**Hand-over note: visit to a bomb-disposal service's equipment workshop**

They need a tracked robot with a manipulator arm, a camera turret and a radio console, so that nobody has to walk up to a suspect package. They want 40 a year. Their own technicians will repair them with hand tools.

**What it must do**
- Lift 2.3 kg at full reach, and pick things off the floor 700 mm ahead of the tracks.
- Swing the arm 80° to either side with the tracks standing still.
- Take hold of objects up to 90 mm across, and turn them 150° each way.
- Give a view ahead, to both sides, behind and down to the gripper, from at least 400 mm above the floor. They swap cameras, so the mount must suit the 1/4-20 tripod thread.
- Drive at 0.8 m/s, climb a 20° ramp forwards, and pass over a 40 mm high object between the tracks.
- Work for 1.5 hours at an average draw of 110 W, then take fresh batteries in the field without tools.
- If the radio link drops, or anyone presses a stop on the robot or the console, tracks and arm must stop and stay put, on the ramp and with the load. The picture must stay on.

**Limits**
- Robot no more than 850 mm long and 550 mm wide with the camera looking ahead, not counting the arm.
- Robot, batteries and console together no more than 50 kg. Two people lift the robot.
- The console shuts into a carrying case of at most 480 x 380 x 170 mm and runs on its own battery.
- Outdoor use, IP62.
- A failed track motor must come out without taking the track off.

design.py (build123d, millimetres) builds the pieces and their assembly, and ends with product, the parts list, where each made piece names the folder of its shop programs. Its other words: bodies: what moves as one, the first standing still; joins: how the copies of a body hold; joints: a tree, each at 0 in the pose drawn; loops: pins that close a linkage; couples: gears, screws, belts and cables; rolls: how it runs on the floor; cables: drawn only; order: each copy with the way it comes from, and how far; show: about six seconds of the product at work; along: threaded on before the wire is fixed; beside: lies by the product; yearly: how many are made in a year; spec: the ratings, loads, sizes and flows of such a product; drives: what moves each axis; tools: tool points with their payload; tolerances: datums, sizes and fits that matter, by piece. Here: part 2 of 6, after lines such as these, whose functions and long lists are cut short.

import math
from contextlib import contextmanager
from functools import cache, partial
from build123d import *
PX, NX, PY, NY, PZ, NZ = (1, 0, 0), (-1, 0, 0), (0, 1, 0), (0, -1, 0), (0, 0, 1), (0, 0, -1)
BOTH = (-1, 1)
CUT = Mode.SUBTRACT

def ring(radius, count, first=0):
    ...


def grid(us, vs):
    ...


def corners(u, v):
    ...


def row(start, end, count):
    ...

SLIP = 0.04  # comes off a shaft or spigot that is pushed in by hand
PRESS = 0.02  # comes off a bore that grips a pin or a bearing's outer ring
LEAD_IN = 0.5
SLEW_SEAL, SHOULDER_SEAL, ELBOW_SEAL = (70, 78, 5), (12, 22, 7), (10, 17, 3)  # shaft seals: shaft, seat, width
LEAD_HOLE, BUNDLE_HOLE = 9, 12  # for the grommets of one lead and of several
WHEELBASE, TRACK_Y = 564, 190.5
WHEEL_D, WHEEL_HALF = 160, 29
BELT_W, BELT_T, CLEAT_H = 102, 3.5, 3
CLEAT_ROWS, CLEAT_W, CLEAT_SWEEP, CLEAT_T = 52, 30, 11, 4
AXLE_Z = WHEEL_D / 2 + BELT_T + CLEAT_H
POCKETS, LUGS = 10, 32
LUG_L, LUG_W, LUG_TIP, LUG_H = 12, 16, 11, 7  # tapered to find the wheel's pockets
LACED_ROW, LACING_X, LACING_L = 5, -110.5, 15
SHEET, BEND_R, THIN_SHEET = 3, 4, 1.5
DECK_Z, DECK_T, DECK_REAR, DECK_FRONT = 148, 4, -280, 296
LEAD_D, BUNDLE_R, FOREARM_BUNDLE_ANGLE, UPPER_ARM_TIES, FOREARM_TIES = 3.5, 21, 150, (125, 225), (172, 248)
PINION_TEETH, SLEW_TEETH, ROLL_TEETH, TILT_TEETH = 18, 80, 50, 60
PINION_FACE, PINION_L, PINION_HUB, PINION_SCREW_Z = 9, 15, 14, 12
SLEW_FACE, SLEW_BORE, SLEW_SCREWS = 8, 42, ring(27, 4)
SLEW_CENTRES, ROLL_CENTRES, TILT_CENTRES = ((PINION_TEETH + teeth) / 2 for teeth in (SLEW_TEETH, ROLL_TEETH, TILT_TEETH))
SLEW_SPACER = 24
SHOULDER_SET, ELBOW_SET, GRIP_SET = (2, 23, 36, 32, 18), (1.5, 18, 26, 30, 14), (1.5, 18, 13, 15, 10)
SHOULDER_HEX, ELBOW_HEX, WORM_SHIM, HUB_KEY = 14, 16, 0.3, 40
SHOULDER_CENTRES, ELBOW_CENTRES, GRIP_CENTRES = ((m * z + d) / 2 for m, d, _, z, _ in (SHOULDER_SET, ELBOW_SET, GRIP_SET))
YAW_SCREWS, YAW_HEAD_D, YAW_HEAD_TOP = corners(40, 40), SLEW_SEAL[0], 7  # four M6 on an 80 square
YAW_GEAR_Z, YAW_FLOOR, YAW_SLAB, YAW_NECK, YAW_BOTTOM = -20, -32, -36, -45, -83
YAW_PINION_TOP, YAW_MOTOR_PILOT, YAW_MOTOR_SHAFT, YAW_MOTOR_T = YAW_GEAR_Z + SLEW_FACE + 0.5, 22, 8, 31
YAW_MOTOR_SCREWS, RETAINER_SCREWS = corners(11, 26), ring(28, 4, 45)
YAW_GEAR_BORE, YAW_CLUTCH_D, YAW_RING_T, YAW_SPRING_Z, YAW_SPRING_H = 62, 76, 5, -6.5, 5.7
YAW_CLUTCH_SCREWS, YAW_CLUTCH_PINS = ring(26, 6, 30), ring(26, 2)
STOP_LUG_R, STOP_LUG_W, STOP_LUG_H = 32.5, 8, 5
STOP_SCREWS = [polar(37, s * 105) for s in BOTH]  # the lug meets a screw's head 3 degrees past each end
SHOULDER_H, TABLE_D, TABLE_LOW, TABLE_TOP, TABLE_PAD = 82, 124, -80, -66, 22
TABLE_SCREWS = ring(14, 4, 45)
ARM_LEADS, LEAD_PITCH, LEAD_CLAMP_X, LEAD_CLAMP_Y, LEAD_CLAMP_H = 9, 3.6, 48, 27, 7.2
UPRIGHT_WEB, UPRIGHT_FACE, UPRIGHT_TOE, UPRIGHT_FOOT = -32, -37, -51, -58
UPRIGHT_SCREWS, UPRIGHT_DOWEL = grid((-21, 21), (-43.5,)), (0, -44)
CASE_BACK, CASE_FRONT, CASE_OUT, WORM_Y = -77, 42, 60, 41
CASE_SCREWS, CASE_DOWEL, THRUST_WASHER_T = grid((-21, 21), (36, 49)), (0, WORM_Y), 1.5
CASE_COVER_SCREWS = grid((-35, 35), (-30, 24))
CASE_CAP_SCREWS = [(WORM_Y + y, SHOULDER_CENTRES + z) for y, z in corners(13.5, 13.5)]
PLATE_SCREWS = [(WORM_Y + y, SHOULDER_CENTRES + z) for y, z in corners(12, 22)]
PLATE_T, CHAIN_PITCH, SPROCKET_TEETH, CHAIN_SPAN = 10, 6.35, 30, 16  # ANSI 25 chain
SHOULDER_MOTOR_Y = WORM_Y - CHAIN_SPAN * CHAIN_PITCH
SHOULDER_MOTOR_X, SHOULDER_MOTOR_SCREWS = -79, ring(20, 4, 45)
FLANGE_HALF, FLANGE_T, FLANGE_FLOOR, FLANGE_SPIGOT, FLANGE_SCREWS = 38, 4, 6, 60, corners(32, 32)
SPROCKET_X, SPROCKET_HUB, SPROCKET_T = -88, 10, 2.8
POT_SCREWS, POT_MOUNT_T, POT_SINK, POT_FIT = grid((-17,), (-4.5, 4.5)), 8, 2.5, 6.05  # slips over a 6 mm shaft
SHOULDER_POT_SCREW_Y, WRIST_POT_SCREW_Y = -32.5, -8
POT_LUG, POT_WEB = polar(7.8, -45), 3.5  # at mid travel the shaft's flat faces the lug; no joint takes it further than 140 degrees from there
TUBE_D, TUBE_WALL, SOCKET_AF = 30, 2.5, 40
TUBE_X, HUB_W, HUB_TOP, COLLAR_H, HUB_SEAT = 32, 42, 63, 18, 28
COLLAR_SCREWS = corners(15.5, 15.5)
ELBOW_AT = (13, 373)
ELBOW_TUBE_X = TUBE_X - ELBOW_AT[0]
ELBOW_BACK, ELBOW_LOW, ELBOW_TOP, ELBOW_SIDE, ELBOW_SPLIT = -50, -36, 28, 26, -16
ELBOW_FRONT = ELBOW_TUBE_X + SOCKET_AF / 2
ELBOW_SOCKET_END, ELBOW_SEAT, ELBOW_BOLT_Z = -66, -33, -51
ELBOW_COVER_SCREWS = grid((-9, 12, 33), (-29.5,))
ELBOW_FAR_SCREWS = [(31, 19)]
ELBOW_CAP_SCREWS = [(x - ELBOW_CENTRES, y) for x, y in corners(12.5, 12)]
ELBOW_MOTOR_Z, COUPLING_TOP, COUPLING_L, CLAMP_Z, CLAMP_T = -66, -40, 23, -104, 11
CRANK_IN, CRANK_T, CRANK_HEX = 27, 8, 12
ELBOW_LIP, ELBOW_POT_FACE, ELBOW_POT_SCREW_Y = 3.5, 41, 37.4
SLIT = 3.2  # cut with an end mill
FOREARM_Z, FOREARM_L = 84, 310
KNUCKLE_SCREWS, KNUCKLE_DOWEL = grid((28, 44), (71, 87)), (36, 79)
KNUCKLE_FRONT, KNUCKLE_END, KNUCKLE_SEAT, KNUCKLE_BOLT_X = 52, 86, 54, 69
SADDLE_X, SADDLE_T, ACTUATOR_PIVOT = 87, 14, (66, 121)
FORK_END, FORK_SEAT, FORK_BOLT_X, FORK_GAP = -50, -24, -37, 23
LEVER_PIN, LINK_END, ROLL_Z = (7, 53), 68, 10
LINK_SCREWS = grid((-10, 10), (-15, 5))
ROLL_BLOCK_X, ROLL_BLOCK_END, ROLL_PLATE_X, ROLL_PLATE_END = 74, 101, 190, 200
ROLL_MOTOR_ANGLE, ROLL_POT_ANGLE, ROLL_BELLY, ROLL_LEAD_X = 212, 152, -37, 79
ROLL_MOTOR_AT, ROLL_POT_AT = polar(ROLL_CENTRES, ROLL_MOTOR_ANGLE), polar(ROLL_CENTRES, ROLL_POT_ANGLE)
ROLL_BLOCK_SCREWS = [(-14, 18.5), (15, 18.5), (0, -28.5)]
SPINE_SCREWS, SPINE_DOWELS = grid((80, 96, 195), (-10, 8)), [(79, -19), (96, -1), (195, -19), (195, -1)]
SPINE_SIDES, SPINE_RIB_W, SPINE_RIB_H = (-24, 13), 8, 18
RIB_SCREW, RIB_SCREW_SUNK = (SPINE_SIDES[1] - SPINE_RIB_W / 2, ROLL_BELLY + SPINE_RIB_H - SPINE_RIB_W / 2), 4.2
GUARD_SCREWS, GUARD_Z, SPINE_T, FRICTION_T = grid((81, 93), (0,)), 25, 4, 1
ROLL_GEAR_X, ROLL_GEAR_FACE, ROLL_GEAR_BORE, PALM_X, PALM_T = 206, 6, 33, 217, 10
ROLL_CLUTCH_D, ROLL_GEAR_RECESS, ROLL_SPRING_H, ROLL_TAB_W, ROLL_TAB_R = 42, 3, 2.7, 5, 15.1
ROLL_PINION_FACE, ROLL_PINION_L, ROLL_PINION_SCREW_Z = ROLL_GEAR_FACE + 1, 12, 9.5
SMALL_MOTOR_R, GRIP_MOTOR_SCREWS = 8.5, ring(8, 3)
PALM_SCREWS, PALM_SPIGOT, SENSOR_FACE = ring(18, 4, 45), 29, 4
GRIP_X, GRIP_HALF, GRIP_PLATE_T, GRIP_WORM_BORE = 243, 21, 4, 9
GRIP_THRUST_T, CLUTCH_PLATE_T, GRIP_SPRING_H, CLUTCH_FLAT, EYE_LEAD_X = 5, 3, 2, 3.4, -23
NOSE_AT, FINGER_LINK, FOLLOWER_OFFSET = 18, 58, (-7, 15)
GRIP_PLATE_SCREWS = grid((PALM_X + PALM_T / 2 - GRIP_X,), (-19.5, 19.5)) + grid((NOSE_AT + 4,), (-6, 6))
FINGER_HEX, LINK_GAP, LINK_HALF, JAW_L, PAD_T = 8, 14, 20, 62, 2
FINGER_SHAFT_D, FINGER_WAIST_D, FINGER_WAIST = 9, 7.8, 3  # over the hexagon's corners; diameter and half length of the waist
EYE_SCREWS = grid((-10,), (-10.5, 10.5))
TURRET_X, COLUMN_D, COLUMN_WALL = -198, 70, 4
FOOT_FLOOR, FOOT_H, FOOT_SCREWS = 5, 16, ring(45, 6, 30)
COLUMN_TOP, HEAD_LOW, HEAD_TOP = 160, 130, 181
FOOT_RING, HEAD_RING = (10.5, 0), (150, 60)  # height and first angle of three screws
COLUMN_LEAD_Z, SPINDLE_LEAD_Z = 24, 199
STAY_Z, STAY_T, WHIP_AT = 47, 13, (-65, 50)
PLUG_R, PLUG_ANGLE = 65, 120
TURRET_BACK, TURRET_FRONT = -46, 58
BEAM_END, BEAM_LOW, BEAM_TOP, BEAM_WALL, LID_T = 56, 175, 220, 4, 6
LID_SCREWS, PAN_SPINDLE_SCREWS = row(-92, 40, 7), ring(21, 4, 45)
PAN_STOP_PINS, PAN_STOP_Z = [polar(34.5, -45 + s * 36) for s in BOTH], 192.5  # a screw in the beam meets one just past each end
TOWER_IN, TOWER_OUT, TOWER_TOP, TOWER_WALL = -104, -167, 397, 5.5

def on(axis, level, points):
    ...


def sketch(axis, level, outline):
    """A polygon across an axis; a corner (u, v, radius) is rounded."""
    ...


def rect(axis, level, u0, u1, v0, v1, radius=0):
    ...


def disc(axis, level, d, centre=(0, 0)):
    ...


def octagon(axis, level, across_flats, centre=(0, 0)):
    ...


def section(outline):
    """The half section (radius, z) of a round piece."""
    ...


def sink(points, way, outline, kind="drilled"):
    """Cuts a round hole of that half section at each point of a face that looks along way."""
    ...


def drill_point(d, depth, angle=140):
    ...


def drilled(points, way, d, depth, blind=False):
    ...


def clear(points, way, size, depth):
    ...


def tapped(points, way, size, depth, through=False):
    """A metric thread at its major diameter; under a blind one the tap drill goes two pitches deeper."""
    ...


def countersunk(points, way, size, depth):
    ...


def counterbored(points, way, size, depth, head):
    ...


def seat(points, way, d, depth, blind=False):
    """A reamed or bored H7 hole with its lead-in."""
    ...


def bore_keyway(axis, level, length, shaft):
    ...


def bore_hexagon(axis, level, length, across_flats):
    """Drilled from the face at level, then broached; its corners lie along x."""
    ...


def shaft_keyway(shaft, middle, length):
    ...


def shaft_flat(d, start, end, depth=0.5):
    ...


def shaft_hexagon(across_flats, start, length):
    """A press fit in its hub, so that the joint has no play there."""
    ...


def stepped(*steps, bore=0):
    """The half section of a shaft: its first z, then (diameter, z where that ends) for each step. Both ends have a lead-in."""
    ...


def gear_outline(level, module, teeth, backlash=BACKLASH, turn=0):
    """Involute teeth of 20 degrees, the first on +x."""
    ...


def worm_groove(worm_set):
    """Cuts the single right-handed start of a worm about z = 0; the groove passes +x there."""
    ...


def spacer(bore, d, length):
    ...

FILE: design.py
def round_loop(span, radius, share):
    """A place on a belt round two wheels on the x axis, with x along the belt and z outward; share 0 is above the rear wheel."""
    run = share % 1 * 2 * (span + math.pi * radius)
    half, run = divmod(run, span + math.pi * radius)
    return Rot(0, 180 * half, 0) * Pos(min(run, span) - span / 2, 0, 0) * Rot(0, math.degrees(max(run - span, 0) / radius), 0)


def make_track_belt():
    inside, outside = WHEEL_D / 2, WHEEL_D / 2 + BELT_T
    neutral = WHEELBASE / (LUGS - POCKETS) * POCKETS / math.pi
    loop = lambda radius: rect("Y", -BELT_W / 2, -WHEELBASE / 2 - radius, WHEELBASE / 2 + radius, -radius, radius, radius)
    nose, wing = CLEAT_SWEEP / 2, CLEAT_W / 2
    chevron = sketch("Z", outside - 1, [(-nose - CLEAT_T, 0), (nose - CLEAT_T, wing), (nose, wing), (-nose, 0), (nose, -wing), (nose - CLEAT_T, -wing)])
    cleat = Solid.extrude(chevron, (0, 0, CLEAT_H + 1))
    lug = Solid.make_loft([rect("Z", z, -length / 2, length / 2, -width / 2, width / 2).outer_wire()
                           for z, length, width in ((inside - LUG_H, 2 * LUG_L / 3, LUG_TIP), (inside + 1, LUG_L, LUG_W))], ruled=True)
    with BuildPart() as belt:
        extrude(loop(outside), BELT_W)
        add([round_loop(WHEELBASE, neutral, (k + late) / CLEAT_ROWS) * Pos(0, y, 0) * cleat
             for k in range(CLEAT_ROWS) for y, late in ((-BELT_W / 3, 0), (0, 0.5), (BELT_W / 3, 0)) if (k, y) != (LACED_ROW, 0)], clean=False)
        extrude(disc("Y", 1 - BELT_W / 2, 5, (LACING_X, outside)), BELT_W - 2, clean=False)  # the lacing's hinge and hooks, drawn as one with the belt
        extrude([rect("Z", outside - 1, LACING_X - LACING_L / 2, LACING_X + LACING_L / 2, y - 2, y + 2) for y in row(4 - BELT_W / 2, BELT_W / 2 - 4, 16)], 1.8, clean=False)
        extrude(loop(inside), BELT_W, mode=CUT, clean=False)
        add([round_loop(WHEELBASE, neutral, k / LUGS) * lug for k in range(LUGS)], clean=False)
        extrude(loop(AXLE_Z + 5) - loop(AXLE_Z + 0.01), BELT_W, mode=CUT, clean=False)
    return belt.part


# ---------------------------------------------------------------- Yaw drive

def make_yaw_housing():
    """A roof over the pinion holds the far end of the motor's shaft."""
    motor, half = (-SLEW_CENTRES, 0), [(46, 46, 6), (-46, 46, 6), (-66, 29, 6)]
    with BuildPart() as housing:
        extrude(sketch("Z", YAW_SLAB, half + [(x, -y, r) for x, y, r in half[::-1]]), -DECK_T - YAW_SLAB)
        extrude(disc("Z", YAW_NECK, 62), YAW_SLAB - YAW_NECK)
        extrude(disc("Z", YAW_BOTTOM, 56), YAW_NECK - YAW_BOTTOM)
        extrude(disc("Z", YAW_FLOOR, SLEW_TEETH + 3.5), -DECK_T - YAW_FLOOR, mode=CUT)
        seat([(0, 0, YAW_FLOOR)], PZ, 47 - PRESS, SLEW_SPACER + 24)  # two 6005 bearings
        drilled([(0, 0, YAW_BOTTOM)], NZ, 42, 5)
        seat(on("Z", YAW_SLAB, [motor]), NZ, YAW_MOTOR_PILOT, YAW_PINION_TOP + 1 - YAW_SLAB)
        seat(on("Z", -DECK_T, [motor]), PZ, 10, -DECK_T - YAW_PINION_TOP - 1)
        tapped([(motor[0] + x, y, YAW_SLAB) for x, y in YAW_MOTOR_SCREWS], NZ, 4, 11)
        tapped(on("Z", YAW_FLOOR, RETAINER_SCREWS), PZ, 3, 8)
        tapped(on("Z", YAW_FLOOR, STOP_SCREWS), PZ, 4, YAW_FLOOR - YAW_SLAB, through=True)
        tapped(on("Z", -DECK_T, YAW_SCREWS), PZ, 6, 18)
    return housing.part


def make_bearing_retainer():
    with BuildPart() as retainer:
        extrude(disc("Z", 0, 64), SHEET)
        drilled([(0, 0, 0)], NZ, 42, SHEET)
        clear(on("Z", 0, RETAINER_SCREWS), NZ, 3, SHEET)
    return retainer.part


def slew_journal(top):
    """The steps of a spindle under its shoulder at top: an M25 x 1.5 thread, its relief, and the seat of two 6005 bearings."""
    low = top - SLEW_SPACER - 24
    return low - 9, (25, low - 1.5), (22.6, low + 1.5), (25, top)


def make_yaw_spindle():
    """The yaw gear rides on its boss, under a flange that is one face of the clutch."""
    flange = YAW_GEAR_Z + SLEW_FACE + FRICTION_T
    with BuildPart() as spindle:
        revolve(stepped(*slew_journal(YAW_FLOOR), (31, YAW_GEAR_Z - FRICTION_T / 2), (YAW_GEAR_BORE - SLIP, flange), (YAW_CLUTCH_D, YAW_SPRING_Z), (YAW_HEAD_D - SLIP, YAW_HEAD_TOP),
                        bore=12), Axis.Z)
        tapped(on("Z", YAW_HEAD_TOP, TABLE_SCREWS), PZ, 6, 14)
        extrude(disc("Z", YAW_SPRING_Z, YAW_HEAD_D - 6) - disc("Z", YAW_SPRING_Z, 40), YAW_HEAD_TOP - YAW_SPRING_Z, mode=CUT)
        clear(on("Z", YAW_SPRING_Z, YAW_CLUTCH_SCREWS), PZ, 4, YAW_SPRING_Z - YAW_GEAR_Z + FRICTION_T)
        seat(on("Z", YAW_SPRING_Z, YAW_CLUTCH_PINS), PZ, 4 - PRESS, YAW_SPRING_Z - YAW_GEAR_Z + FRICTION_T)
    return spindle.part


def make_yaw_gear():
    with BuildPart() as gear:
        extrude(gear_outline(0, 1, SLEW_TEETH), SLEW_FACE)
        seat([(0, 0, SLEW_FACE)], PZ, YAW_GEAR_BORE, SLEW_FACE)
    return gear.part


def make_yaw_friction_disc():  # greased; 2 faces x 2280 N x 0.16 x 34.5 mm is 25 N m
    return spacer(YAW_GEAR_BORE + 0.5, YAW_CLUTCH_D, FRICTION_T)


def make_yaw_clutch_ring():
    """Six sprung screws draw it up against the gear. Two pins turn it with the spindle, so its lug ends the arm's swing even after a slip."""
    with BuildPart() as plate:
        extrude(disc("Z", -YAW_RING_T, YAW_CLUTCH_D), YAW_RING_T)
        extrude(rect("Z", -YAW_RING_T - STOP_LUG_H, STOP_LUG_R, YAW_CLUTCH_D / 2 - 0.3, -STOP_LUG_W / 2, STOP_LUG_W / 2, 0.5), STOP_LUG_H)
        drilled([(0, 0, -YAW_RING_T)], NZ, 40, YAW_RING_T)
        tapped(on("Z", 0, YAW_CLUTCH_SCREWS), PZ, 4, YAW_RING_T, through=True)
        seat(on("Z", 0, YAW_CLUTCH_PINS), PZ, 4.05, YAW_RING_T)
    return plate.part


def make_slew_spacer():
    return spacer(25.2, 31, SLEW_SPACER)


def make_slew_gear():  # of the camera pan
    with BuildPart() as gear:
        extrude(gear_outline(0, 1, SLEW_TEETH), SLEW_FACE)
        seat([(0, 0, 0)], NZ, SLEW_BORE, SLEW_FACE)
        countersunk(on("Z", SLEW_FACE, SLEW_SCREWS), PZ, 4, SLEW_FACE)
        seat(on("Z", SLEW_FACE, PAN_STOP_PINS), PZ, 4 - PRESS, SLEW_FACE)
    return gear.part


def pinion_blank(bore, face=PINION_FACE, length=PINION_L):
    with BuildPart() as blank:
        extrude(gear_outline(0, 1, PINION_TEETH), face)
        extrude(disc("Z", face, PINION_HUB), length - face)
        seat([(0, 0, length)], PZ, bore, length)
    return blank.part


def make_pinion():
    with BuildPart() as gear:
        add(pinion_blank(6))
        tapped([(PINION_HUB / 2, 0, PINION_SCREW_Z)], PX, 4, PINION_HUB / 2, through=True)
    return gear.part


def make_yaw_pinion():
    with BuildPart() as gear:
        add(pinion_blank(YAW_MOTOR_SHAFT))
        seat([(PINION_HUB / 2, 0, PINION_SCREW_Z)], PX, 3 - PRESS, PINION_HUB)
    return gear.part


def make_roll_pinion():
    """It takes the roll gear's whole face, and ends short of the teeth on the roll spindle."""
    with BuildPart() as gear:
        add(pinion_blank(6, ROLL_PINION_FACE, ROLL_PINION_L))
        tapped([(PINION_HUB / 2, 0, ROLL_PINION_SCREW_Z)], PX, 3, PINION_HUB / 2, through=True)
    return gear.part


def make_pot_pinion():
    """Its long hub passes the roll gear, so that it meets only the teeth on the roll spindle."""
    with BuildPart() as gear:
        add(pinion_blank(6, SENSOR_FACE - 1))
        tapped([(PINION_HUB / 2, 0, PINION_SCREW_Z)], PX, 4, PINION_HUB / 2, through=True)
    return gear.part


# ---------------------------------------------------------------- Shoulder

def make_turntable():
    with BuildPart() as table:
        extrude(disc("Z", TABLE_LOW, TABLE_D), TABLE_TOP + 2 - TABLE_LOW)
        for y0, y1 in ((-TABLE_D, -TABLE_PAD), (TABLE_PAD, TABLE_D)):  # upright and gear case butt against the pad that is left
            extrude(rect("Z", TABLE_TOP, -TABLE_D, TABLE_D, y0, y1), 2, mode=CUT)
        seat([(0, 0, TABLE_LOW)], NZ, YAW_HEAD_D, YAW_HEAD_TOP - SHOULDER_H - TABLE_LOW)
        counterbored(on("Z", TABLE_TOP + 2, TABLE_SCREWS), PZ, 6, 14, 6.5)
        counterbored(on("Z", TABLE_LOW, CASE_SCREWS), NZ, 5, TABLE_TOP - TABLE_LOW, 6)
        tapped(on("Z", TABLE_TOP, UPRIGHT_SCREWS), PZ, 6, TABLE_TOP - TABLE_LOW, through=True)
        tapped(on("Z", TABLE_TOP, corners(LEAD_CLAMP_X, LEAD_CLAMP_Y)), PZ, 3, 7)
        seat(on("Z", TABLE_TOP, [UPRIGHT_DOWEL, CASE_DOWEL]), PZ, 4 - PRESS, TABLE_TOP - TABLE_LOW)
    return table.part


def make_lead_clamp():
    """Two of these bridges hold the arm's leads flat on the turntable, side by side, where the hub swings over them."""
    half = [(LEAD_CLAMP_Y + 4, LEAD_CLAMP_H), (LEAD_CLAMP_Y + 4, 0), (TABLE_PAD + 0.2, 0), (TABLE_PAD + 0.2, 2.1), (ARM_LEADS * LEAD_PITCH / 2, 2.1), (ARM_LEADS * LEAD_PITCH / 2, LEAD_D + 1.8)]
    with BuildPart() as clamp:
        extrude(sketch("X", -4, half + [(-y, z) for y, z in half[::-1]]), 8)
        clear(on("Z", 0, grid((0,), (-LEAD_CLAMP_Y, LEAD_CLAMP_Y))), NZ, 3, LEAD_CLAMP_H)
    return clamp.part


def make_shoulder_upright():
    with BuildPart() as upright:
        extrude(sketch("Y", UPRIGHT_FACE, [(-42, TABLE_TOP), (42, TABLE_TOP), (42, -20), (18, 22, 12), (-18, 22, 12), (-42, -20)]), -TABLE_PAD - UPRIGHT_FACE)
        for s in BOTH:  # a V-shaped rib stands between the two screws
            extrude(sketch("Y", UPRIGHT_FACE, [(s * 50, UPRIGHT_FOOT), (s * -6, UPRIGHT_FOOT, 3.2), (s * 50, -16)]), UPRIGHT_WEB - UPRIGHT_FACE, mode=CUT)
        extrude(sketch("Z", TABLE_TOP, [(-42, UPRIGHT_WEB), (42, UPRIGHT_WEB), (42, -43), (34, UPRIGHT_TOE), (-34, UPRIGHT_TOE), (-42, -43)]), UPRIGHT_FOOT - TABLE_TOP)
        seat([(0, -TABLE_PAD, 0)], PY, 30, 7)  # bearing 6903
        drilled([(0, -TABLE_PAD, 0)], PY, 24, 15)
        clear(on("Z", UPRIGHT_FOOT, UPRIGHT_SCREWS), PZ, 6, 8)
        seat(on("Z", TABLE_TOP, [UPRIGHT_DOWEL]), NZ, 4, 8)
        tapped(on("Y", UPRIGHT_FACE, [(-u, v) for u, v in POT_SCREWS]), NY, 3, 5.5)
        drilled([(-1, SHOULDER_POT_SCREW_Y, 22)], PZ, 4.5, 12)  # the way to the potentiometer's set screw
    return upright.part


def make_shoulder_case():
    worm, floor = (WORM_Y, SHOULDER_CENTRES), WORM_Y - SHOULDER_SET[-1] / 2 - THRUST_WASHER_T - 0.1
    with BuildPart() as case:
        extrude(sketch("Y", TABLE_PAD, [(-28, TABLE_TOP), (28, TABLE_TOP), (CASE_FRONT, -38), (CASE_FRONT, 62), (-18, 62, 7), (-30, 74), (CASE_BACK, 74),
                                        (CASE_BACK, 13), (-CASE_FRONT, 13, 7), (-CASE_FRONT, -38)]), CASE_OUT - TABLE_PAD)
        seat([(0, TABLE_PAD, 0)], NY, 19, floor - TABLE_PAD)  # a plain bearing 17 x 19 takes the worm wheel's tooth force
        drilled([(0, CASE_OUT, 0)], PY, 72, CASE_OUT - floor)
        seat(on("X", CASE_BACK, [worm]), NX, 28, CASE_FRONT - CASE_BACK)  # two 7001 bearings in one bore
        tapped(on("X", CASE_BACK, PLATE_SCREWS), NX, 5, 12)
        tapped(on("X", CASE_FRONT, CASE_CAP_SCREWS), PX, 3, 9)
        tapped(on("Y", CASE_OUT, CASE_COVER_SCREWS), PY, 3, 7)
        tapped(on("Z", TABLE_TOP, CASE_SCREWS), NZ, 5, 14)
        seat(on("Z", TABLE_TOP, [CASE_DOWEL]), NZ, 4, 9, blind=True)
    return case.part


def make_shoulder_cover():
    with BuildPart() as cover:
        extrude(rect("Y", 0, -CASE_FRONT, CASE_FRONT, -38, 40, 5), SHEET)
        clear(on("Y", 0, CASE_COVER_SCREWS), NY, 3, SHEET)
    return cover.part


def make_shoulder_worm_cap():
    with BuildPart() as cap:
        extrude(rect("X", 0, WORM_Y - 18, WORM_Y + 18, SHOULDER_CENTRES - 18, SHOULDER_CENTRES + 18, 4), 4)
        drilled([(0, WORM_Y, SHOULDER_CENTRES)], NX, 23, 1)
        clear(on("X", 0, CASE_CAP_SCREWS), NX, 3, 4)
    return cap.part


def round_motor(points):
    return [(SHOULDER_MOTOR_Y + y, SHOULDER_CENTRES + z) for y, z in points]


def make_shoulder_motor_plate():
    back = CASE_BACK - PLATE_T
    with BuildPart() as plate:
        extrude(rect("X", back, SHOULDER_MOTOR_Y - FLANGE_HALF, CASE_OUT + 2, SHOULDER_CENTRES - 39, SHOULDER_CENTRES + 39, 4), PLATE_T)
        seat([(CASE_BACK, SHOULDER_MOTOR_Y, SHOULDER_CENTRES)], PX, FLANGE_SPIGOT, PLATE_T)
        seat([(back, WORM_Y, SHOULDER_CENTRES)], NX, SHOULDER_SEAL[1], PLATE_T)
        tapped(on("X", CASE_BACK, round_motor(FLANGE_SCREWS)), PX, 4, PLATE_T, through=True)
        clear(on("X", back, PLATE_SCREWS), NX, 5, PLATE_T)
    return plate.part


def make_shoulder_motor_flange():
    """Along z, from the motor plate's face; the gearhead sits in its socket."""
    floor = SHOULDER_MOTOR_X - CASE_BACK
    with BuildPart() as flange:
        extrude(rect("Z", 0, -FLANGE_HALF, FLANGE_HALF, -FLANGE_HALF, FLANGE_HALF, 4), FLANGE_T)
        extrude(disc("Z", 0, 60), 16)
        extrude(disc("Z", floor - FLANGE_FLOOR, FLANGE_SPIGOT - SLIP), FLANGE_FLOOR - floor)
        seat([(0, 0, 16)], PZ, 52, 16 - floor)
        drilled([(0, 0, floor)], PZ, 26, FLANGE_FLOOR)
        clear(on("Z", floor - FLANGE_FLOOR, SHOULDER_MOTOR_SCREWS), NZ, 5, FLANGE_FLOOR)
        clear(on("Z", 0, FLANGE_SCREWS), NZ, 4, FLANGE_T)
    return flange.part


def make_shoulder_worm():
    module, d, length, _, _ = SHOULDER_SET
    tail = SPROCKET_X - SPROCKET_HUB - SPROCKET_T
    with BuildPart() as worm:
        revolve(stepped(tail, (10 - SLIP, SPROCKET_X), (12, CASE_BACK + 8), (16, -length / 2), (d + 2 * module, length / 2), (16, CASE_FRONT - WORM_SHIM - 8),
                        (12, CASE_FRONT - WORM_SHIM)), Axis.Z)
        shaft_flat(10, tail, SPROCKET_X - 1, 1)
        worm_groove(SHOULDER_SET)
    return worm.part


def make_shoulder_shaft():
    """Along z, from the upright's bearing to the worm wheel."""
    start, end = -TABLE_PAD - 7, WORM_Y + SHOULDER_SET[-1] / 2 - 0.3
    with BuildPart() as shaft:
        revolve(stepped(start - 7, (17 - SLIP / 2, end)), Axis.Z)
        shaft_keyway(17, 0, HUB_KEY)
        shaft_hexagon(SHOULDER_HEX, WORM_Y - SHOULDER_SET[-1] / 2, SHOULDER_SET[-1])
        seat([(0, 0, start - 7)], NZ, POT_FIT, 15, blind=True)
        tapped([(0, -8.5, SHOULDER_POT_SCREW_Y)], NY, 3, 8.5, through=True)
        tapped([(0, 0, end)], PZ, 5, 14)
    return shaft.part


def make_shoulder_hub():
    front = TUBE_X + HUB_W / 2
    with BuildPart() as hub:
        extrude(sketch("Y", -HUB_W / 2, [(-20, -20, 20), (34, -20, 10), (front, 0, 10), (front, HUB_TOP), (front - HUB_W, HUB_TOP), (front - HUB_W, 20, 8), (-20, 20, 20)]), HUB_W)
        extrude(disc("Y", -TABLE_PAD, 21), TABLE_PAD)
        seat([(0, -TABLE_PAD, 0)], NY, 17, TABLE_PAD + HUB_W / 2)
        bore_keyway("Y", -TABLE_PAD, 2 * TABLE_PAD, 17)
        seat([(TUBE_X, 0, HUB_TOP)], PZ, TUBE_D, HUB_TOP - HUB_SEAT)  # tube socket 30 H8
        tapped([(TUBE_X + x, y, HUB_TOP) for x, y in COLLAR_SCREWS], PZ, 4, 11)
        tapped([(0, 0, -20)], NZ, 5, 20, through=True)
    return hub.part


def cross_bolt(x, z, half):
    """The holes of an M5 x 40 bolt that goes across a socket and its tube, and is threaded right through the far wall."""
    if sunk := 2 * half - SOCKET_AF:
        counterbored([(x, -half, z)], NY, 5, half, sunk)
    else:
        clear([(x, -half, z)], NY, 5, half)
    tapped([(x, half, z)], PY, 5, half, through=True)


def make_shoulder_collar():
    with BuildPart() as collar:
        extrude(rect("Z", 0, -HUB_W / 2, HUB_W / 2, -HUB_W / 2, HUB_W / 2, 3), COLLAR_H)
        seat([(0, 0, COLLAR_H)], PZ, TUBE_D, COLLAR_H)
        counterbored(on("Z", COLLAR_H, COLLAR_SCREWS), PZ, 4, COLLAR_H, 4.5)
        cross_bolt(0, COLLAR_H / 2, HUB_W / 2)
    return collar.part


def arm_tube(length, bolts):
    with BuildPart() as tube:
        revolve(stepped(0, (TUBE_D - SLIP, length), bore=TUBE_D - 2 * TUBE_WALL), Axis.Z)
        drilled(on("Y", -TUBE_D / 2, grid((0,), bolts)), NY, 5.1, TUBE_D)
    return tube.part


def make_upper_arm_tube():
    return arm_tube(ELBOW_AT[1] + ELBOW_SEAT - HUB_SEAT, (HUB_TOP + COLLAR_H / 2 - HUB_SEAT, ELBOW_AT[1] + ELBOW_BOLT_Z - HUB_SEAT))


def make_pot_mount():
    """A nut holds a potentiometer's M10 x 0.75 bush in it, and a hole for the lug clocks the body. It floats on its screws until the shaft has found the joint's bore."""
    with BuildPart() as mount:
        extrude(sketch("Z", 0, [(-22, -9, 3), (-8, -9), (-4, -12, 3), (12, -12, 6), (12, 12, 6), (-4, 12, 3), (-8, 9), (-22, 9, 3)]), POT_MOUNT_T)
        drilled([(0, 0, 0)], NZ, 19, POT_MOUNT_T - POT_WEB)
        drilled([(0, 0, POT_MOUNT_T)], PZ, 10.1, POT_WEB)
        drilled([(*POT_LUG, POT_MOUNT_T)], PZ, 2.2, POT_WEB)
        counterbored(on("Z", POT_MOUNT_T, POT_SCREWS), PZ, 3, POT_MOUNT_T, POT_SINK)
    return mount.part


# ---------------------------------------------------------------- Elbow

def elbow_outline(level):
    return sketch("Y", level, [(ELBOW_BACK, ELBOW_LOW), (ELBOW_FRONT, ELBOW_LOW), (ELBOW_FRONT, ELBOW_TOP, 4), (ELBOW_BACK, ELBOW_TOP, 2)])


def make_elbow_case():
    with BuildPart() as case:
        extrude(elbow_outline(ELBOW_SPLIT), ELBOW_SIDE - ELBOW_SPLIT)
        extrude(octagon("Z", ELBOW_SOCKET_END, SOCKET_AF, (ELBOW_TUBE_X, 0)), ELBOW_LOW - ELBOW_SOCKET_END)
        seat([(0, ELBOW_SPLIT, 0)], NY, 51, 17 - ELBOW_SPLIT)
        seat([(0, 17, 0)], NY, 28, 7)  # bearing 6902
        drilled([(0, ELBOW_SIDE, 0)], PY, 22, 3)
        seat([(-ELBOW_CENTRES, 0, ELBOW_TOP)], PZ, 26, ELBOW_TOP - ELBOW_LOW - ELBOW_LIP)  # two 7000 bearings
        seat([(-ELBOW_CENTRES, 0, ELBOW_LOW)], NZ, ELBOW_SEAL[1], ELBOW_LIP)
        tapped(on("Y", ELBOW_SIDE, [(v, u) for u, v in POT_SCREWS]), PY, 3, 5.5)
        seat([(ELBOW_TUBE_X, 0, ELBOW_SOCKET_END)], NZ, TUBE_D, ELBOW_SEAT - ELBOW_SOCKET_END)  # tube socket 30 H8
        cross_bolt(ELBOW_TUBE_X, ELBOW_BOLT_Z, SOCKET_AF / 2)
        tapped([(ELBOW_FRONT, 0, ELBOW_BOLT_Z)], PX, 6, SOCKET_AF / 4, through=True)
        tapped(on("Y", ELBOW_SPLIT, ELBOW_COVER_SCREWS), NY, 3, 7)
        counterbored(on("Y", ELBOW_SIDE, ELBOW_FAR_SCREWS), PY, 4, ELBOW_SIDE - ELBOW_SPLIT, 16)
        tapped(on("Z", ELBOW_TOP, ELBOW_CAP_SCREWS), PZ, 3, 7)
    return case.part


def make_elbow_cover():
    with BuildPart() as cover:
        extrude(elbow_outline(-ELBOW_SIDE), ELBOW_SIDE + ELBOW_SPLIT)
        extrude(rect("Y", -ELBOW_SIDE, -15, ELBOW_FRONT + 9, ELBOW_LOW - 9, -18, 4.5), 1.5, mode=CUT)
        extrude(rect("Y", -ELBOW_SIDE, -12, -2, ELBOW_TOP - 9, ELBOW_TOP + 9, 4.5), 4, mode=CUT)  # the scallop in its top edge
        extrude(disc("Y", ELBOW_SPLIT, 51 - SLIP), 2)
        seat([(0, ELBOW_SPLIT + 2, 0)], PY, 28, 10)  # bearing 6902
        drilled([(0, -ELBOW_SIDE, 0)], NY, 22, 3)
        counterbored(on("Y", 1.5 - ELBOW_SIDE, ELBOW_COVER_SCREWS), NY, 3, 8.5, 2)
        tapped(on("Y", ELBOW_SPLIT, ELBOW_FAR_SCREWS), PY, 4, ELBOW_SIDE + ELBOW_SPLIT, through=True)
    return cover.part


def make_elbow_worm_cap():
    with BuildPart() as cap:
        extrude(rect("Z", 0, -ELBOW_CENTRES - 17, 17 - ELBOW_CENTRES, -16, 16, 3), SHEET)
        drilled([(-ELBOW_CENTRES, 0, 0)], NZ, 21, 1)
        clear(on("Z", 0, ELBOW_CAP_SCREWS), NZ, 3, SHEET)
    return cap.part


def make_elbow_worm():
    module, d, length, _, _ = ELBOW_SET
    tail = COUPLING_TOP - 11
    with BuildPart() as worm:
        revolve(stepped(tail, (8 - SLIP, COUPLING_TOP + 2), (10, ELBOW_LOW + ELBOW_LIP + 8), (13.5, -length / 2), (d + 2 * module, length / 2), (13.5, ELBOW_TOP - WORM_SHIM - 8),
                        (10, ELBOW_TOP - WORM_SHIM)), Axis.Z)
        shaft_flat(8, tail, COUPLING_TOP, 1)
        worm_groove(ELBOW_SET)
    return worm.part


def make_elbow_shaft():
    """Its far end runs on through the left crank and takes the potentiometer."""
    near, far, half = 0.3 - CRANK_IN - CRANK_T, ELBOW_POT_FACE - 0.5, ELBOW_SET[-1] / 2
    with BuildPart() as shaft:
        revolve(stepped(near, (15, 0.3 - half), (19, 17), (15, far)), Axis.Z)
        shaft_hexagon(ELBOW_HEX, 0.3 - half, 2 * half - 0.3)
        shaft_hexagon(CRANK_HEX, near, -CRANK_IN - near)
        shaft_hexagon(CRANK_HEX, CRANK_IN, far - CRANK_IN)
        tapped([(0, 0, near)], NZ, 5, 13)
        seat([(0, 0, far)], PZ, POT_FIT, 15, blind=True)
        tapped([(0, -(CRANK_HEX + PRESS) / 2, ELBOW_POT_SCREW_Y)], NY, 3, CRANK_HEX / 2, through=True)
    return shaft.part


def make_elbow_spacer():
    return spacer(15.2, 19, 17 - ELBOW_SET[-1] / 2)


def make_elbow_coupling():
    with BuildPart() as coupling:
        revolve(section([(4, 0), (12, 0), (13, 1), (13, 9), (12, 9), (12, 11), (13, 11), (13, COUPLING_L - 1), (12, COUPLING_L), (4, COUPLING_L)]), Axis.Z)
        seat([(0, 0, COUPLING_L)], PZ, 8, COUPLING_L)
        tapped(on("X", 13, grid((0,), (4.5, COUPLING_L - 6))), PX, 5, 13, through=True)
    return coupling.part


def make_elbow_motor_clamp():
    """One slit runs from the front through both bores; two screws draw it shut on the tube and on the gearhead."""
    motor, tube = -ELBOW_CENTRES, ELBOW_TUBE_X
    with BuildPart() as clamp:
        with BuildSketch() as outline:
            with Locations((motor, 0)):
                Circle(19.5)
            with Locations((tube, 0)):
                Circle(19)
            add(rect("Z", 0, motor, tube + 29, -9, 9, 2))
            fillet([v for v in outline.vertices() if abs(abs(v.Y) - 9) < 0.01 and v.X < tube + 20], 3.2)
        extrude(amount=CLAMP_T)
        seat([(motor, 0, CLAMP_T)], PZ, 32, CLAMP_T)
        seat([(tube, 0, CLAMP_T)], PZ, TUBE_D, CLAMP_T)
        extrude(rect("Z", 0, motor, tube + 30, -SLIT / 2, SLIT / 2), CLAMP_T, mode=CUT)
        pinch = grid(((motor + tube) / 2, tube + 23.5), (CLAMP_T / 2,))
        clear(on("Y", -9, pinch), NY, 4, 9)
        tapped(on("Y", 9, pinch), PY, 4, 9, through=True)
    return clamp.part

def crank_plate(side):
    """The cranked plate between the elbow's shaft and the forearm; its screw heads are sunk on the outer side."""
    outer, way = side * CRANK_T / 2, (0, side, 0)
    with BuildPart() as plate:
        extrude(sketch("Y", -CRANK_T / 2, [(-13, -13, 13), (13, -13, 13), (13, 12, 20), (18, 37, 10), (39, 62, 8), (KNUCKLE_FRONT, 63, 2), (KNUCKLE_FRONT, 96, 3),
                                           (27, 95, 12), (-10, 51, 5), (-9, 30, 10), (-13, 12, 20)]), CRANK_T)
        bore_hexagon("Y", CRANK_T / 2, CRANK_T, CRANK_HEX)
        counterbored(on("Y", outer, KNUCKLE_SCREWS), way, 4, CRANK_T, 3)
        seat(on("Y", -outer, [KNUCKLE_DOWEL]), (0, -side, 0), 5, 5.5, blind=True)
    return plate.part


def make_right_crank():
    return crank_plate(-1)


def make_left_crank():
    return crank_plate(1)


# ---------------------------------------------------------------- Forearm and wrist

def make_knuckle():
    with BuildPart() as knuckle:
        extrude(sketch("Y", -CRANK_IN, [(20, 64, 3), (KNUCKLE_FRONT, 64), (KNUCKLE_FRONT, FOREARM_Z + 20), (42, FOREARM_Z + 20), (20, 90, 3)]), 2 * CRANK_IN)
        extrude(octagon("X", KNUCKLE_FRONT, SOCKET_AF, (0, FOREARM_Z)), KNUCKLE_END - KNUCKLE_FRONT)
        seat([(KNUCKLE_END, 0, FOREARM_Z)], PX, TUBE_D, KNUCKLE_END - KNUCKLE_SEAT)  # tube socket 30 H8
        cross_bolt(KNUCKLE_BOLT_X, FOREARM_Z, SOCKET_AF / 2)
        for s, way in ((-1, NY), (1, PY)):
            tapped(on("Y", s * CRANK_IN, KNUCKLE_SCREWS), way, 4, 13)
        seat(on("Y", -CRANK_IN, [KNUCKLE_DOWEL]), NY, 5 - PRESS, 2 * CRANK_IN)
    return knuckle.part


def make_forearm_tube():
    return arm_tube(FOREARM_L + FORK_SEAT - KNUCKLE_SEAT, (KNUCKLE_BOLT_X - KNUCKLE_SEAT, FOREARM_L + FORK_BOLT_X - KNUCKLE_SEAT))


def make_actuator_saddle():
    """A slit clamp on the forearm, with two ears that reach back to the actuator's pivot. Its origin is on the tube's axis."""
    end, (x, z) = SADDLE_X + SADDLE_T, (ACTUATOR_PIVOT[0], ACTUATOR_PIVOT[1] - FOREARM_Z)
    half = [(8, -34, 2), (8, -19, 3.2), (21, -9, 2), (21, 21)]
    with BuildPart() as saddle:
        extrude(sketch("X", SADDLE_X, half + [(-c[0], *c[1:]) for c in half[::-1]]), SADDLE_T)
        for y in (-21, 16):
            extrude(sketch("Y", y, [(end, 14), (end, 21), (x + 8, 31, 4.5), (x + 8, z + 8, 8), (x - 8, z + 8, 8), (x - 8, 14, 8)]), 5)
        seat([(end, 0, 0)], PX, TUBE_D, SADDLE_T)
        extrude(rect("X", SADDLE_X, -SLIT / 2, SLIT / 2, -35, 0), SADDLE_T, mode=CUT)
        clear([(SADDLE_X + SADDLE_T / 2, -8, -28)], NY, 4, 8)
        tapped([(SADDLE_X + SADDLE_T / 2, 8, -28)], PY, 4, 8, through=True)
        seat([(x, -21, z)], NY, 6 - PRESS, 42)  # actuator eyes 6
    return saddle.part


def make_wrist_fork():
    with BuildPart() as fork:
        extrude(octagon("X", FORK_END, SOCKET_AF), FORK_SEAT - FORK_END)
        extrude(sketch("Y", -SOCKET_AF / 2, [(FORK_SEAT, -20), (-12, -16), (16, -16, 16), (16, 16, 16), (-12, 16), (FORK_SEAT, 20)]), SOCKET_AF)
        extrude(rect("Z", -20, -19, 30, -FORK_GAP / 2, FORK_GAP / 2, 4.5), 40, mode=CUT)
        seat([(FORK_END, 0, 0)], NX, TUBE_D, FORK_SEAT - FORK_END)  # tube socket 30 H8
        cross_bolt(FORK_BOLT_X, 0, SOCKET_AF / 2)
        seat([(0, -SOCKET_AF / 2, 0)], NY, 14, SOCKET_AF)
        tapped(on("Y", -SOCKET_AF / 2, POT_SCREWS), NY, 3, 5.5)
    return fork.part


def make_wrist_pin():
    with BuildPart() as pin:
        revolve(stepped(-19.5, (10 - SLIP, 19.5)), Axis.Z)
        shaft_flat(10, -5, 5, 1)
        seat([(0, 0, -19.5)], NZ, POT_FIT, 15, blind=True)
        clear([(5, 0, WRIST_POT_SCREW_Y)], PX, 3, 5)
    return pin.part


def make_wrist_lever():
    (x, z), tongue = LEVER_PIN, FORK_GAP / 2 - 0.5
    with BuildPart() as lever:
        extrude(sketch("Y", -tongue, [(-14, -14, 14), (LINK_END, -14), (LINK_END, 24), (38, 24, 5), (x + 4, z + 14, 5), (x - 10, z + 4, 5), (10, 14, 5), (-14, 14, 14)]), 2 * tongue)
        extrude(rect("Y", -17, 22, LINK_END, -14, 24), 34)
        extrude(rect("X", -10, -4.5, 4.5, z - 18, z + 20), 50, mode=CUT)
        seat([(0, -tongue, 0)], NY, 10, 2 * tongue)
        seat([(x, -tongue, z)], NY, 6 - PRESS, 2 * tongue)  # actuator eyes 6
        tapped([(0, 0, -14)], NZ, 5, 14, through=True)
        tapped([(0, WRIST_POT_SCREW_Y, -14)], NZ, 3, 14, through=True)
        tapped([(LINK_END, y, ROLL_Z + v) for y, v in LINK_SCREWS], PX, 4, 13)
        for s, way in ((-1, NY), (1, PY)):
            extrude(rect("Y", s * 15.5 - 1.5, 32, 58, -2, 12, 4.5), 3, mode=CUT)
    return lever.part


# ---------------------------------------------------------------- Wrist roll, about the x axis

def roll_outline(level, pot=False):
    lobe = [(-42, GUARD_Z, 10), (-48, -8, 20)] if pot else [(-24, GUARD_Z, 14), (-24, 1, 6.5), (-48, 1, 17)]
    return sketch("X", level, [(16, ROLL_BELLY, 4), (GUARD_Z, -8, 20), (GUARD_Z, GUARD_Z, 14), *lobe, (-48, ROLL_BELLY, 18)])


def make_roll_back_plate():
    with BuildPart() as plate:
        extrude(roll_outline(LINK_END), ROLL_BLOCK_X - LINK_END)
        countersunk(on("X", ROLL_BLOCK_X, LINK_SCREWS), PX, 4, 6)
        clear(on("X", LINK_END, ROLL_BLOCK_SCREWS), NX, 4, 6)
        drilled(on("X", LINK_END, [ROLL_MOTOR_AT]), NX, LEAD_HOLE, 6)
    return plate.part


def make_roll_block():
    length = ROLL_BLOCK_END - ROLL_BLOCK_X
    with BuildPart() as block:
        extrude(roll_outline(ROLL_BLOCK_X), length)
        drilled([(ROLL_BLOCK_X, 0, 0)], NX, 34, 16.2)
        seat([(ROLL_BLOCK_X + 16.2, 0, 0)], NX, 32, 6.8)  # bearing 6804
        drilled([(ROLL_BLOCK_X, 0, 0)], NX, 28, length)
        seat(on("X", ROLL_BLOCK_END, [ROLL_MOTOR_AT]), PX, TUBE_D, 3)
        drilled(on("X", ROLL_BLOCK_END, [ROLL_MOTOR_AT]), PX, 24, length)
        drilled([(ROLL_LEAD_X, GUARD_Z, 0)], PY, 6, GUARD_Z - 14)
        tapped(on("X", ROLL_BLOCK_X, ROLL_BLOCK_SCREWS), NX, 4, 10)
        counterbored(on("X", ROLL_BLOCK_X, [RIB_SCREW]), NX, 4, length, RIB_SCREW_SUNK)
        tapped(on("Z", ROLL_BELLY, SPINE_SCREWS[:4]), NZ, 4, 7.5)
        seat(on("Z", ROLL_BELLY, SPINE_DOWELS[:2]), NZ, 4, 7, blind=True)
        tapped(on("Z", GUARD_Z, GUARD_SCREWS), PZ, 3, 5.5)
    return block.part


def make_roll_front_plate():
    thickness = ROLL_PLATE_END - ROLL_PLATE_X
    with BuildPart() as plate:
        extrude(roll_outline(ROLL_PLATE_X, pot=True), thickness)
        seat([(ROLL_PLATE_END, 0, 0)], PX, 42, 7)  # bearing 6806
        drilled([(ROLL_PLATE_END, 0, 0)], PX, 37, thickness)
        seat(on("X", ROLL_PLATE_X, [ROLL_MOTOR_AT]), NX, TUBE_D, 2)
        seat(on("X", ROLL_PLATE_X + 2, [ROLL_MOTOR_AT]), NX, 9, thickness - 2)
        countersunk(on("X", ROLL_PLATE_END, roll_motor_screws()), PX, 3, thickness)
        tapped(on("X", ROLL_PLATE_X, [ROLL_POT_AT]), NX, 10, thickness, through=True)
        tapped(on("Z", ROLL_BELLY, SPINE_SCREWS[4:]), NZ, 4, 8)
        seat(on("Z", ROLL_BELLY, SPINE_DOWELS[2:]), NZ, 4, 7, blind=True)
    return plate.part


def roll_motor_screws():
    return [(ROLL_MOTOR_AT[0] + y, ROLL_MOTOR_AT[1] + z) for y, z in ring(SMALL_MOTOR_R, 2, ROLL_MOTOR_ANGLE + 90)]


def make_roll_motor_tube():
    with BuildPart() as tube:
        revolve(stepped(ROLL_BLOCK_END - 3, (TUBE_D - SLIP, 137), (TUBE_D - 0.8, 139), (TUBE_D - SLIP, ROLL_PLATE_X - 6), (TUBE_D - 0.8, ROLL_PLATE_X - 4),
                        (TUBE_D - SLIP, ROLL_PLATE_X + 1.8), bore=27), Axis.Z)
    return tube.part


def make_roll_spine():
    """An angle beam, dowelled to block and front plate, that keeps the spindle's two bearings in line. A screw draws the end of its rib against the block."""
    (near, far), (y, z) = SPINE_SIDES, RIB_SCREW
    with BuildPart() as spine:
        extrude(rect("Z", -SPINE_T, ROLL_BLOCK_X, ROLL_PLATE_END, near, far, 3), SPINE_T)
        extrude(rect("Z", 0, ROLL_BLOCK_END, ROLL_PLATE_X - 0.2, far - SPINE_RIB_W, far, 1), SPINE_RIB_H)
        tapped([(ROLL_BLOCK_END, y, z - ROLL_BELLY)], NX, 4, 14)
        clear(on("Z", -SPINE_T, SPINE_SCREWS), NZ, 4, SPINE_T)
        seat(on("Z", -SPINE_T, SPINE_DOWELS), NZ, 4 - PRESS, SPINE_T)
    return spine.part


def make_roll_guard():
    """A strap round the spindle, on an arm; the potentiometer's lead is tied to it."""
    with BuildPart() as guard:
        extrude(sketch("Y", -8, [(ROLL_BLOCK_X + 1, GUARD_Z), (146, GUARD_Z, 6.5), (146, 17), (156, 17), (156, GUARD_Z + 4), (ROLL_BLOCK_X + 1, GUARD_Z + 4)]), 16)
        extrude(sketch("X", 146, [(-18, -18, 18), (18, -18, 18), (18, 14, 6), (8, GUARD_Z + 4), (-8, GUARD_Z + 4), (-18, 14, 6)]), 10)
        drilled([(156, 0, 0)], PX, 31, 10)
        clear(on("Z", GUARD_Z + 4, GUARD_SCREWS), PZ, 3, 4)
    return guard.part


def make_roll_spindle():
    """The 30 mm tube that holds the gripper's motor. Threads M20 x 1 and M32 x 1."""
    tail = ROLL_BLOCK_X + 16
    with BuildPart() as spindle:
        revolve(stepped(tail - 7, (20, tail - 1), (18.4, tail + 1), (20, tail + 7), (23.5, ROLL_BLOCK_END + 1), (TUBE_D - 0.1, ROLL_PLATE_END - 7), (TUBE_D, ROLL_PLATE_END),
                        (32, ROLL_GEAR_X - 2), (30.4, ROLL_GEAR_X - 0.4), (ROLL_GEAR_BORE - SLIP, ROLL_GEAR_X + ROLL_GEAR_FACE + 1), (PALM_SPIGOT - SLIP, PALM_X + 1.2), bore=12), Axis.Z)
        extrude(gear_outline(PALM_X - SENSOR_FACE, 1, ROLL_TEETH), SENSOR_FACE)  # the potentiometer reads these teeth, so a slip of the clutch loses no count
        drilled([(0, 0, PALM_X + 1.2)], PZ, 23, 108, blind=True)
        drilled([(0, 0, PALM_X + 1.2)], PZ, 26, 104)  # the gripper camera's lead passes beside the motor and its brake
        tapped(on("Z", PALM_X, PALM_SCREWS), PZ, 3, 4, through=True)
        extrude(rect("X", -ROLL_TAB_R - 2, -ROLL_TAB_W / 2, ROLL_TAB_W / 2, ROLL_PLATE_END - 3, ROLL_GEAR_X + ROLL_GEAR_FACE - 1, 1.6), 2, mode=CUT)  # for the tab of the clutch's washer
    return spindle.part


def make_roll_gear():
    with BuildPart() as gear:
        extrude(gear_outline(0, 1, ROLL_TEETH), ROLL_GEAR_FACE)
        drilled([(0, 0, 0)], NZ, ROLL_CLUTCH_D + 1, ROLL_GEAR_RECESS)  # room for the clutch's spring
        seat([(0, 0, ROLL_GEAR_RECESS)], NZ, ROLL_GEAR_BORE, ROLL_GEAR_FACE - ROLL_GEAR_RECESS)
    return gear.part


def make_roll_clutch_washer():
    """It spreads the spring's force over the friction disc; its tab turns it with the spindle."""
    half = ROLL_TAB_W / 2 - 0.15
    with BuildPart() as washer:
        bore = disc("Z", 0, ROLL_GEAR_BORE + 0.3) - rect("Z", 0, -ROLL_CLUTCH_D / 2, -ROLL_TAB_R - 0.15, -half, half)
        extrude(disc("Z", 0, ROLL_CLUTCH_D) - bore, FRICTION_T)
    return washer.part


def make_roll_clutch_nut():  # M32 x 1; a hook spanner sets it from the side, and a set screw locks it
    with BuildPart() as nut:
        revolve(section([(16, 0), (21, 0), (21, 4), (16, 4)]), Axis.Z)
        for at, way in radial(21, 2, 60):
            sink([at], way, [(1.1, 0), *drill_point(2.2, 3, 118)])
        tapped([(21, 0, 2)], PX, 2.5, 8, through=True)
    return nut.part


def make_roll_friction_disc():  # greased; 2 faces x 500 N x 0.16 x 19 mm is 3 N m
    return spacer(ROLL_GEAR_BORE + 0.5, ROLL_CLUTCH_D, FRICTION_T)


# ---------------------------------------------------------------- Gripper

def make_palm():
    back = PALM_X - GRIP_X
    front = back + PALM_T
    with BuildPart() as palm:
        extrude(rect("X", back, -24, 24, -GRIP_HALF, GRIP_HALF), PALM_T)
        seat([(back, 0, 0)], NX, PALM_SPIGOT, 1.5)
        extrude(rect("X", back, -3, 3, 10, GRIP_HALF + 4, 2.5), 3.8, mode=CUT)  # for the camera's lead
        seat([(front, 0, 0)], PX, 24 - PRESS, 5)  # bearing 6802
        drilled([(front, 0, 0)], PX, 21.5, 5.5)
        drilled([(front, 0, 0)], PX, 9, PALM_T)
        countersunk(on("X", front - 5.5, GRIP_MOTOR_SCREWS), PX, 2, 4)
        counterbored(on("X", front, PALM_SCREWS), PX, 3, PALM_T, 3.5)
        for s, way in ((-1, NZ), (1, PZ)):
            tapped(on("Z", s * GRIP_HALF, GRIP_PLATE_SCREWS[:2]), way, 3, 8)
    return palm.part


def make_nose_block():
    with BuildPart() as block:
        extrude(rect("X", NOSE_AT, -11, 11, -GRIP_HALF, GRIP_HALF), 8)
        seat([(NOSE_AT, 0, 0)], NX, 16, 5)  # bearing 725
        drilled([(NOSE_AT, 0, 0)], NX, 12, 8)
        for s, way in ((-1, NZ), (1, PZ)):
            tapped(on("Z", s * GRIP_HALF, GRIP_PLATE_SCREWS[2:]), way, 3, 8)
    return block.part


def finger_pivots(side):
    """The pivots of a jaw's drive link and of its follower."""
    return (0, side * GRIP_CENTRES), (FOLLOWER_OFFSET[0], side * (GRIP_CENTRES + FOLLOWER_OFFSET[1]))


def make_gripper_plate():
    half = [(PALM_X - GRIP_X, 24), (-14, 42, 6), (2, 42, 6), (24, 28, 12), (35, 26, 6)]  # it ends where the widest pipe that the jaws take begins
    with BuildPart() as plate:
        extrude(sketch("Z", 0, half + [(c[0], -c[1], *c[2:]) for c in half[::-1]]), GRIP_PLATE_T)
        drilled([(EYE_LEAD_X, 0, 0)], NZ, 3, GRIP_PLATE_T)
        extrude(rect("Z", 0, 8, NOSE_AT - 0.5, -11, 11, 4.5), GRIP_PLATE_T, mode=CUT)  # the way to the clutch's nut
        seat(on("Z", 0, [finger_pivots(s)[0] for s in BOTH]), NZ, 8, GRIP_PLATE_T)
        seat(on("Z", 0, [finger_pivots(s)[1] for s in BOTH]), NZ, 5 - PRESS, GRIP_PLATE_T)
        clear(on("Z", 0, GRIP_PLATE_SCREWS), NZ, 3, GRIP_PLATE_T)
        tapped(on("Z", 0, EYE_SCREWS), NZ, 3, GRIP_PLATE_T, through=True)
    return plate.part


def make_grip_spindle():
    """The worm rides free on it, between a thrust bearing and a keyed friction plate that an M8 x 1 nut sets; so it slips at one torque both ways."""
    back, half = PALM_X + PALM_T - GRIP_X, GRIP_SET[2] / 2
    with BuildPart() as spindle:
        revolve(stepped(back - 4.8, (15, back), (17.5, -half - GRIP_THRUST_T), (GRIP_WORM_BORE - SLIP, half + CLUTCH_PLATE_T - 0.4), (6.4, half + CLUTCH_PLATE_T + 1.4),
                        (8, NOSE_AT), (5, NOSE_AT + 5)), Axis.Z)
        shaft_flat(GRIP_WORM_BORE, half - 0.5, NOSE_AT, GRIP_WORM_BORE / 2 - CLUTCH_FLAT)
        seat([(0, 0, back - 4.8)], NZ, 4, 9, blind=True)
        tapped([(8.75, 0, back + 2)], PX, 3, 8.75, through=True)
    return spindle.part


def make_grip_worm():
    module, d, length, _, _ = GRIP_SET
    with BuildPart() as worm:
        Cylinder(d / 2 + module, length)
        seat([(0, 0, -length / 2)], NZ, GRIP_WORM_BORE, length)
        worm_groove(GRIP_SET)
    return worm.part


def make_grip_clutch_plate():  # oiled
    with BuildPart() as plate:
        bore = disc("Z", 0, GRIP_WORM_BORE + 0.1) - rect("Z", 0, CLUTCH_FLAT + 0.1, 8, -8, 8)
        extrude(disc("Z", 0, 16) - bore, CLUTCH_PLATE_T)
    return plate.part


def make_finger_shaft():
    """Its two milled hexagons are pressed into the drive link's cheeks and the worm wheel between them."""
    end, journal, corner = GRIP_HALF + GRIP_PLATE_T, (6 - SLIP) / 2, FINGER_SHAFT_D / 2
    half = [(FINGER_WAIST_D / 2, FINGER_WAIST), (corner, FINGER_WAIST), (corner, LINK_HALF - 2 * LEAD_IN), (corner - 2 * LEAD_IN, LINK_HALF),
            (journal, LINK_HALF), (journal, end - LEAD_IN), (journal - LEAD_IN, end), (0, end)]
    with BuildPart() as shaft:
        revolve(section([(r, -z) for r, z in half[::-1]] + half), Axis.Z)
        shaft_hexagon(FINGER_HEX, -LINK_HALF, 2 * LINK_HALF)
    return shaft.part


def finger_link(root, half_width):
    """An H-shaped link: two cheeks and a web between them."""
    with BuildPart() as link:
        with BuildSketch(Plane.XY.offset(-LINK_HALF)) as outline:
            Circle(root)
            with Locations((FINGER_LINK, 0)):
                Circle(5.5)
            add(rect("Z", 0, 0, FINGER_LINK, -half_width, half_width))
            fillet([v for v in outline.vertices() if abs(abs(v.Y) - half_width) < 0.01], 6)
        extrude(amount=2 * LINK_HALF)
        for x0, x1 in ((-20, 16), (FINGER_LINK - 15, FINGER_LINK + 20)):
            extrude(rect("Y", -10, x0, x1, -LINK_GAP, LINK_GAP, 3.5), 20, mode=CUT)
        seat([(FINGER_LINK, 0, LINK_HALF)], PZ, 5.05, 2 * LINK_HALF)
    return link.part


def make_drive_link():
    with BuildPart() as link:
        add(finger_link(7.5, 4))
        bore_hexagon("Z", LINK_HALF, 2 * LINK_HALF, FINGER_HEX)
    return link.part


def make_follower_link():
    with BuildPart() as link:
        add(finger_link(5.5, 3.5))
        seat([(0, 0, LINK_HALF)], PZ, 5.05, 2 * LINK_HALF)
    return link.part


def make_jaw():
    face, half = PAD_T - GRIP_CENTRES, LINK_GAP - 0.2
    with BuildPart() as jaw:
        extrude(sketch("Z", -half, [(-14, 21, 5), (-5, -6, 5), (12, face, 3), (JAW_L, face), (JAW_L, face + 7, 4), (20, 3, 20), (-2, 21, 5)]), 2 * half)
        seat(on("Z", half, [(0, 0), FOLLOWER_OFFSET]), PZ, 5 - PRESS, 2 * half)
        drilled([(22, -7, half)], PZ, 9, 2 * half)
    return jaw.part


def make_jaw_pad():
    with BuildPart() as pad:
        extrude(rect("Y", -PAD_T, 18, JAW_L, -13, 13, 2), PAD_T)
    return pad.part


def make_gripper_camera_housing():
    with BuildPart() as housing:
        extrude(rect("X", PALM_X - GRIP_X, -14.5, 14.5, 0, 20, 2), 29)
        seat([(3, 0, 10)], PX, 14, 23)
        drilled([(3, 0, 10)], PX, 6, 26.5, blind=True)
        drilled([(EYE_LEAD_X, 0, 0)], NZ, 3, 9, blind=True)
        clear(on("Z", 20, EYE_SCREWS), PZ, 3, 20)
        tapped([(-3, 0, 20)], PZ, 3, 10, through=True)
    return housing.part


# ---------------------------------------------------------------- Turret

def radial(radius, z, first):
    """Three places round the z axis, each with the way it looks."""
    return [((*at, z), (*way, 0)) for at, way in zip(ring(radius, 3, first), ring(1, 3, first))]


def make_turret_foot():
    with BuildPart() as foot:
        revolve(stepped(0, (100, 4), (80, FOOT_H), bore=56), Axis.Z)
        seat([(0, 0, FOOT_H)], PZ, COLUMN_D, FOOT_H - FOOT_FLOOR)
        clear(on("Z", 4, FOOT_SCREWS), PZ, 4, 4)
        for at, way in radial(40, *FOOT_RING):
            clear([at], way, 4, 8)
    return foot.part


def make_turret_column():
    with BuildPart() as column:
        revolve(stepped(FOOT_FLOOR, (COLUMN_D - 0.1, COLUMN_TOP), bore=COLUMN_D - 2 * COLUMN_WALL), Axis.Z)
        for at, way in radial(COLUMN_D / 2, *FOOT_RING):
            tapped([at], way, 4, 6, through=True)
        for at, way in radial(COLUMN_D / 2, *HEAD_RING):
            countersunk([at], way, 4, 6)
        at, way = radial(COLUMN_D / 2, COLUMN_LEAD_Z, PLUG_ANGLE)[0]
        drilled([at], way, BUNDLE_HOLE, 6)
    return column.part


def make_column_head():  # two 6005 bearings
    plug = COLUMN_D - 2 * COLUMN_WALL - 0.2
    with BuildPart() as head:
        revolve(stepped(HEAD_LOW, (plug, COLUMN_TOP), (COLUMN_D - 0.1, HEAD_TOP), bore=42), Axis.Z)
        seat([(0, 0, HEAD_TOP)], PZ, 47 - PRESS, SLEW_SPACER + 24)
        tapped(on("Z", HEAD_TOP, SLEW_SCREWS), PZ, 4, 10)
        for at, way in radial(plug / 2, *HEAD_RING):
            tapped([at], way, 4, 10, through=True)
    return head.part


def make_antenna_stay():
    """A slit clamp on the column, with an arm that steadies the whip antenna."""
    x, y = WHIP_AT
    with BuildPart() as stay:
        with BuildSketch() as outline:
            Circle(COLUMN_D / 2 + 4)
            add(rect("Z", 0, -50, -30, -9, 9, 2))
            add(sketch("Z", 0, [(-24, 14), (x - 8, y - 5, 4), (x - 1, y + 10, 4), (-12, 28)]))
            fillet([v for v in outline.vertices() if abs(math.hypot(v.X, v.Y) - COLUMN_D / 2 - 4) < 0.01 and v.X < 0], 3.2)
        extrude(amount=STAY_T)
        seat([(0, 0, STAY_T)], PZ, COLUMN_D, STAY_T)
        extrude(rect("Z", 0, -51, 0, -SLIT / 2, SLIT / 2), STAY_T, mode=CUT)
        drilled([(x, y, STAY_T)], PZ, 6.5, STAY_T)
        clear([(-44.5, -9, STAY_T / 2)], NY, 4, 9)
        tapped([(-44.5, 0, STAY_T / 2)], NY, 4, 9, through=True)
    return stay.part


def make_pan_spindle():
    under = BEAM_TOP - LID_T
    with BuildPart() as spindle:
        revolve(stepped(*slew_journal(HEAD_TOP), (31, under - 7), (54, under), (20 - SLIP, under + 2), bore=14), Axis.Z)
        tapped(on("Z", under, PAN_SPINDLE_SCREWS), PZ, 4, 7, through=True)
        drilled([(15.5, 0, SPINDLE_LEAD_Z)], PX, BUNDLE_HOLE, 15.5)
    return spindle.part


def beam_pocket(level, play=0):
    back, front, end = TURRET_BACK + BEAM_WALL + play, TURRET_FRONT - BEAM_WALL - play, BEAM_END - BEAM_WALL - play
    return sketch("Z", level, [(back, TOWER_IN + 5 * play), (front, TOWER_IN + 5 * play), (front, end, 9), (back, end, 7)])
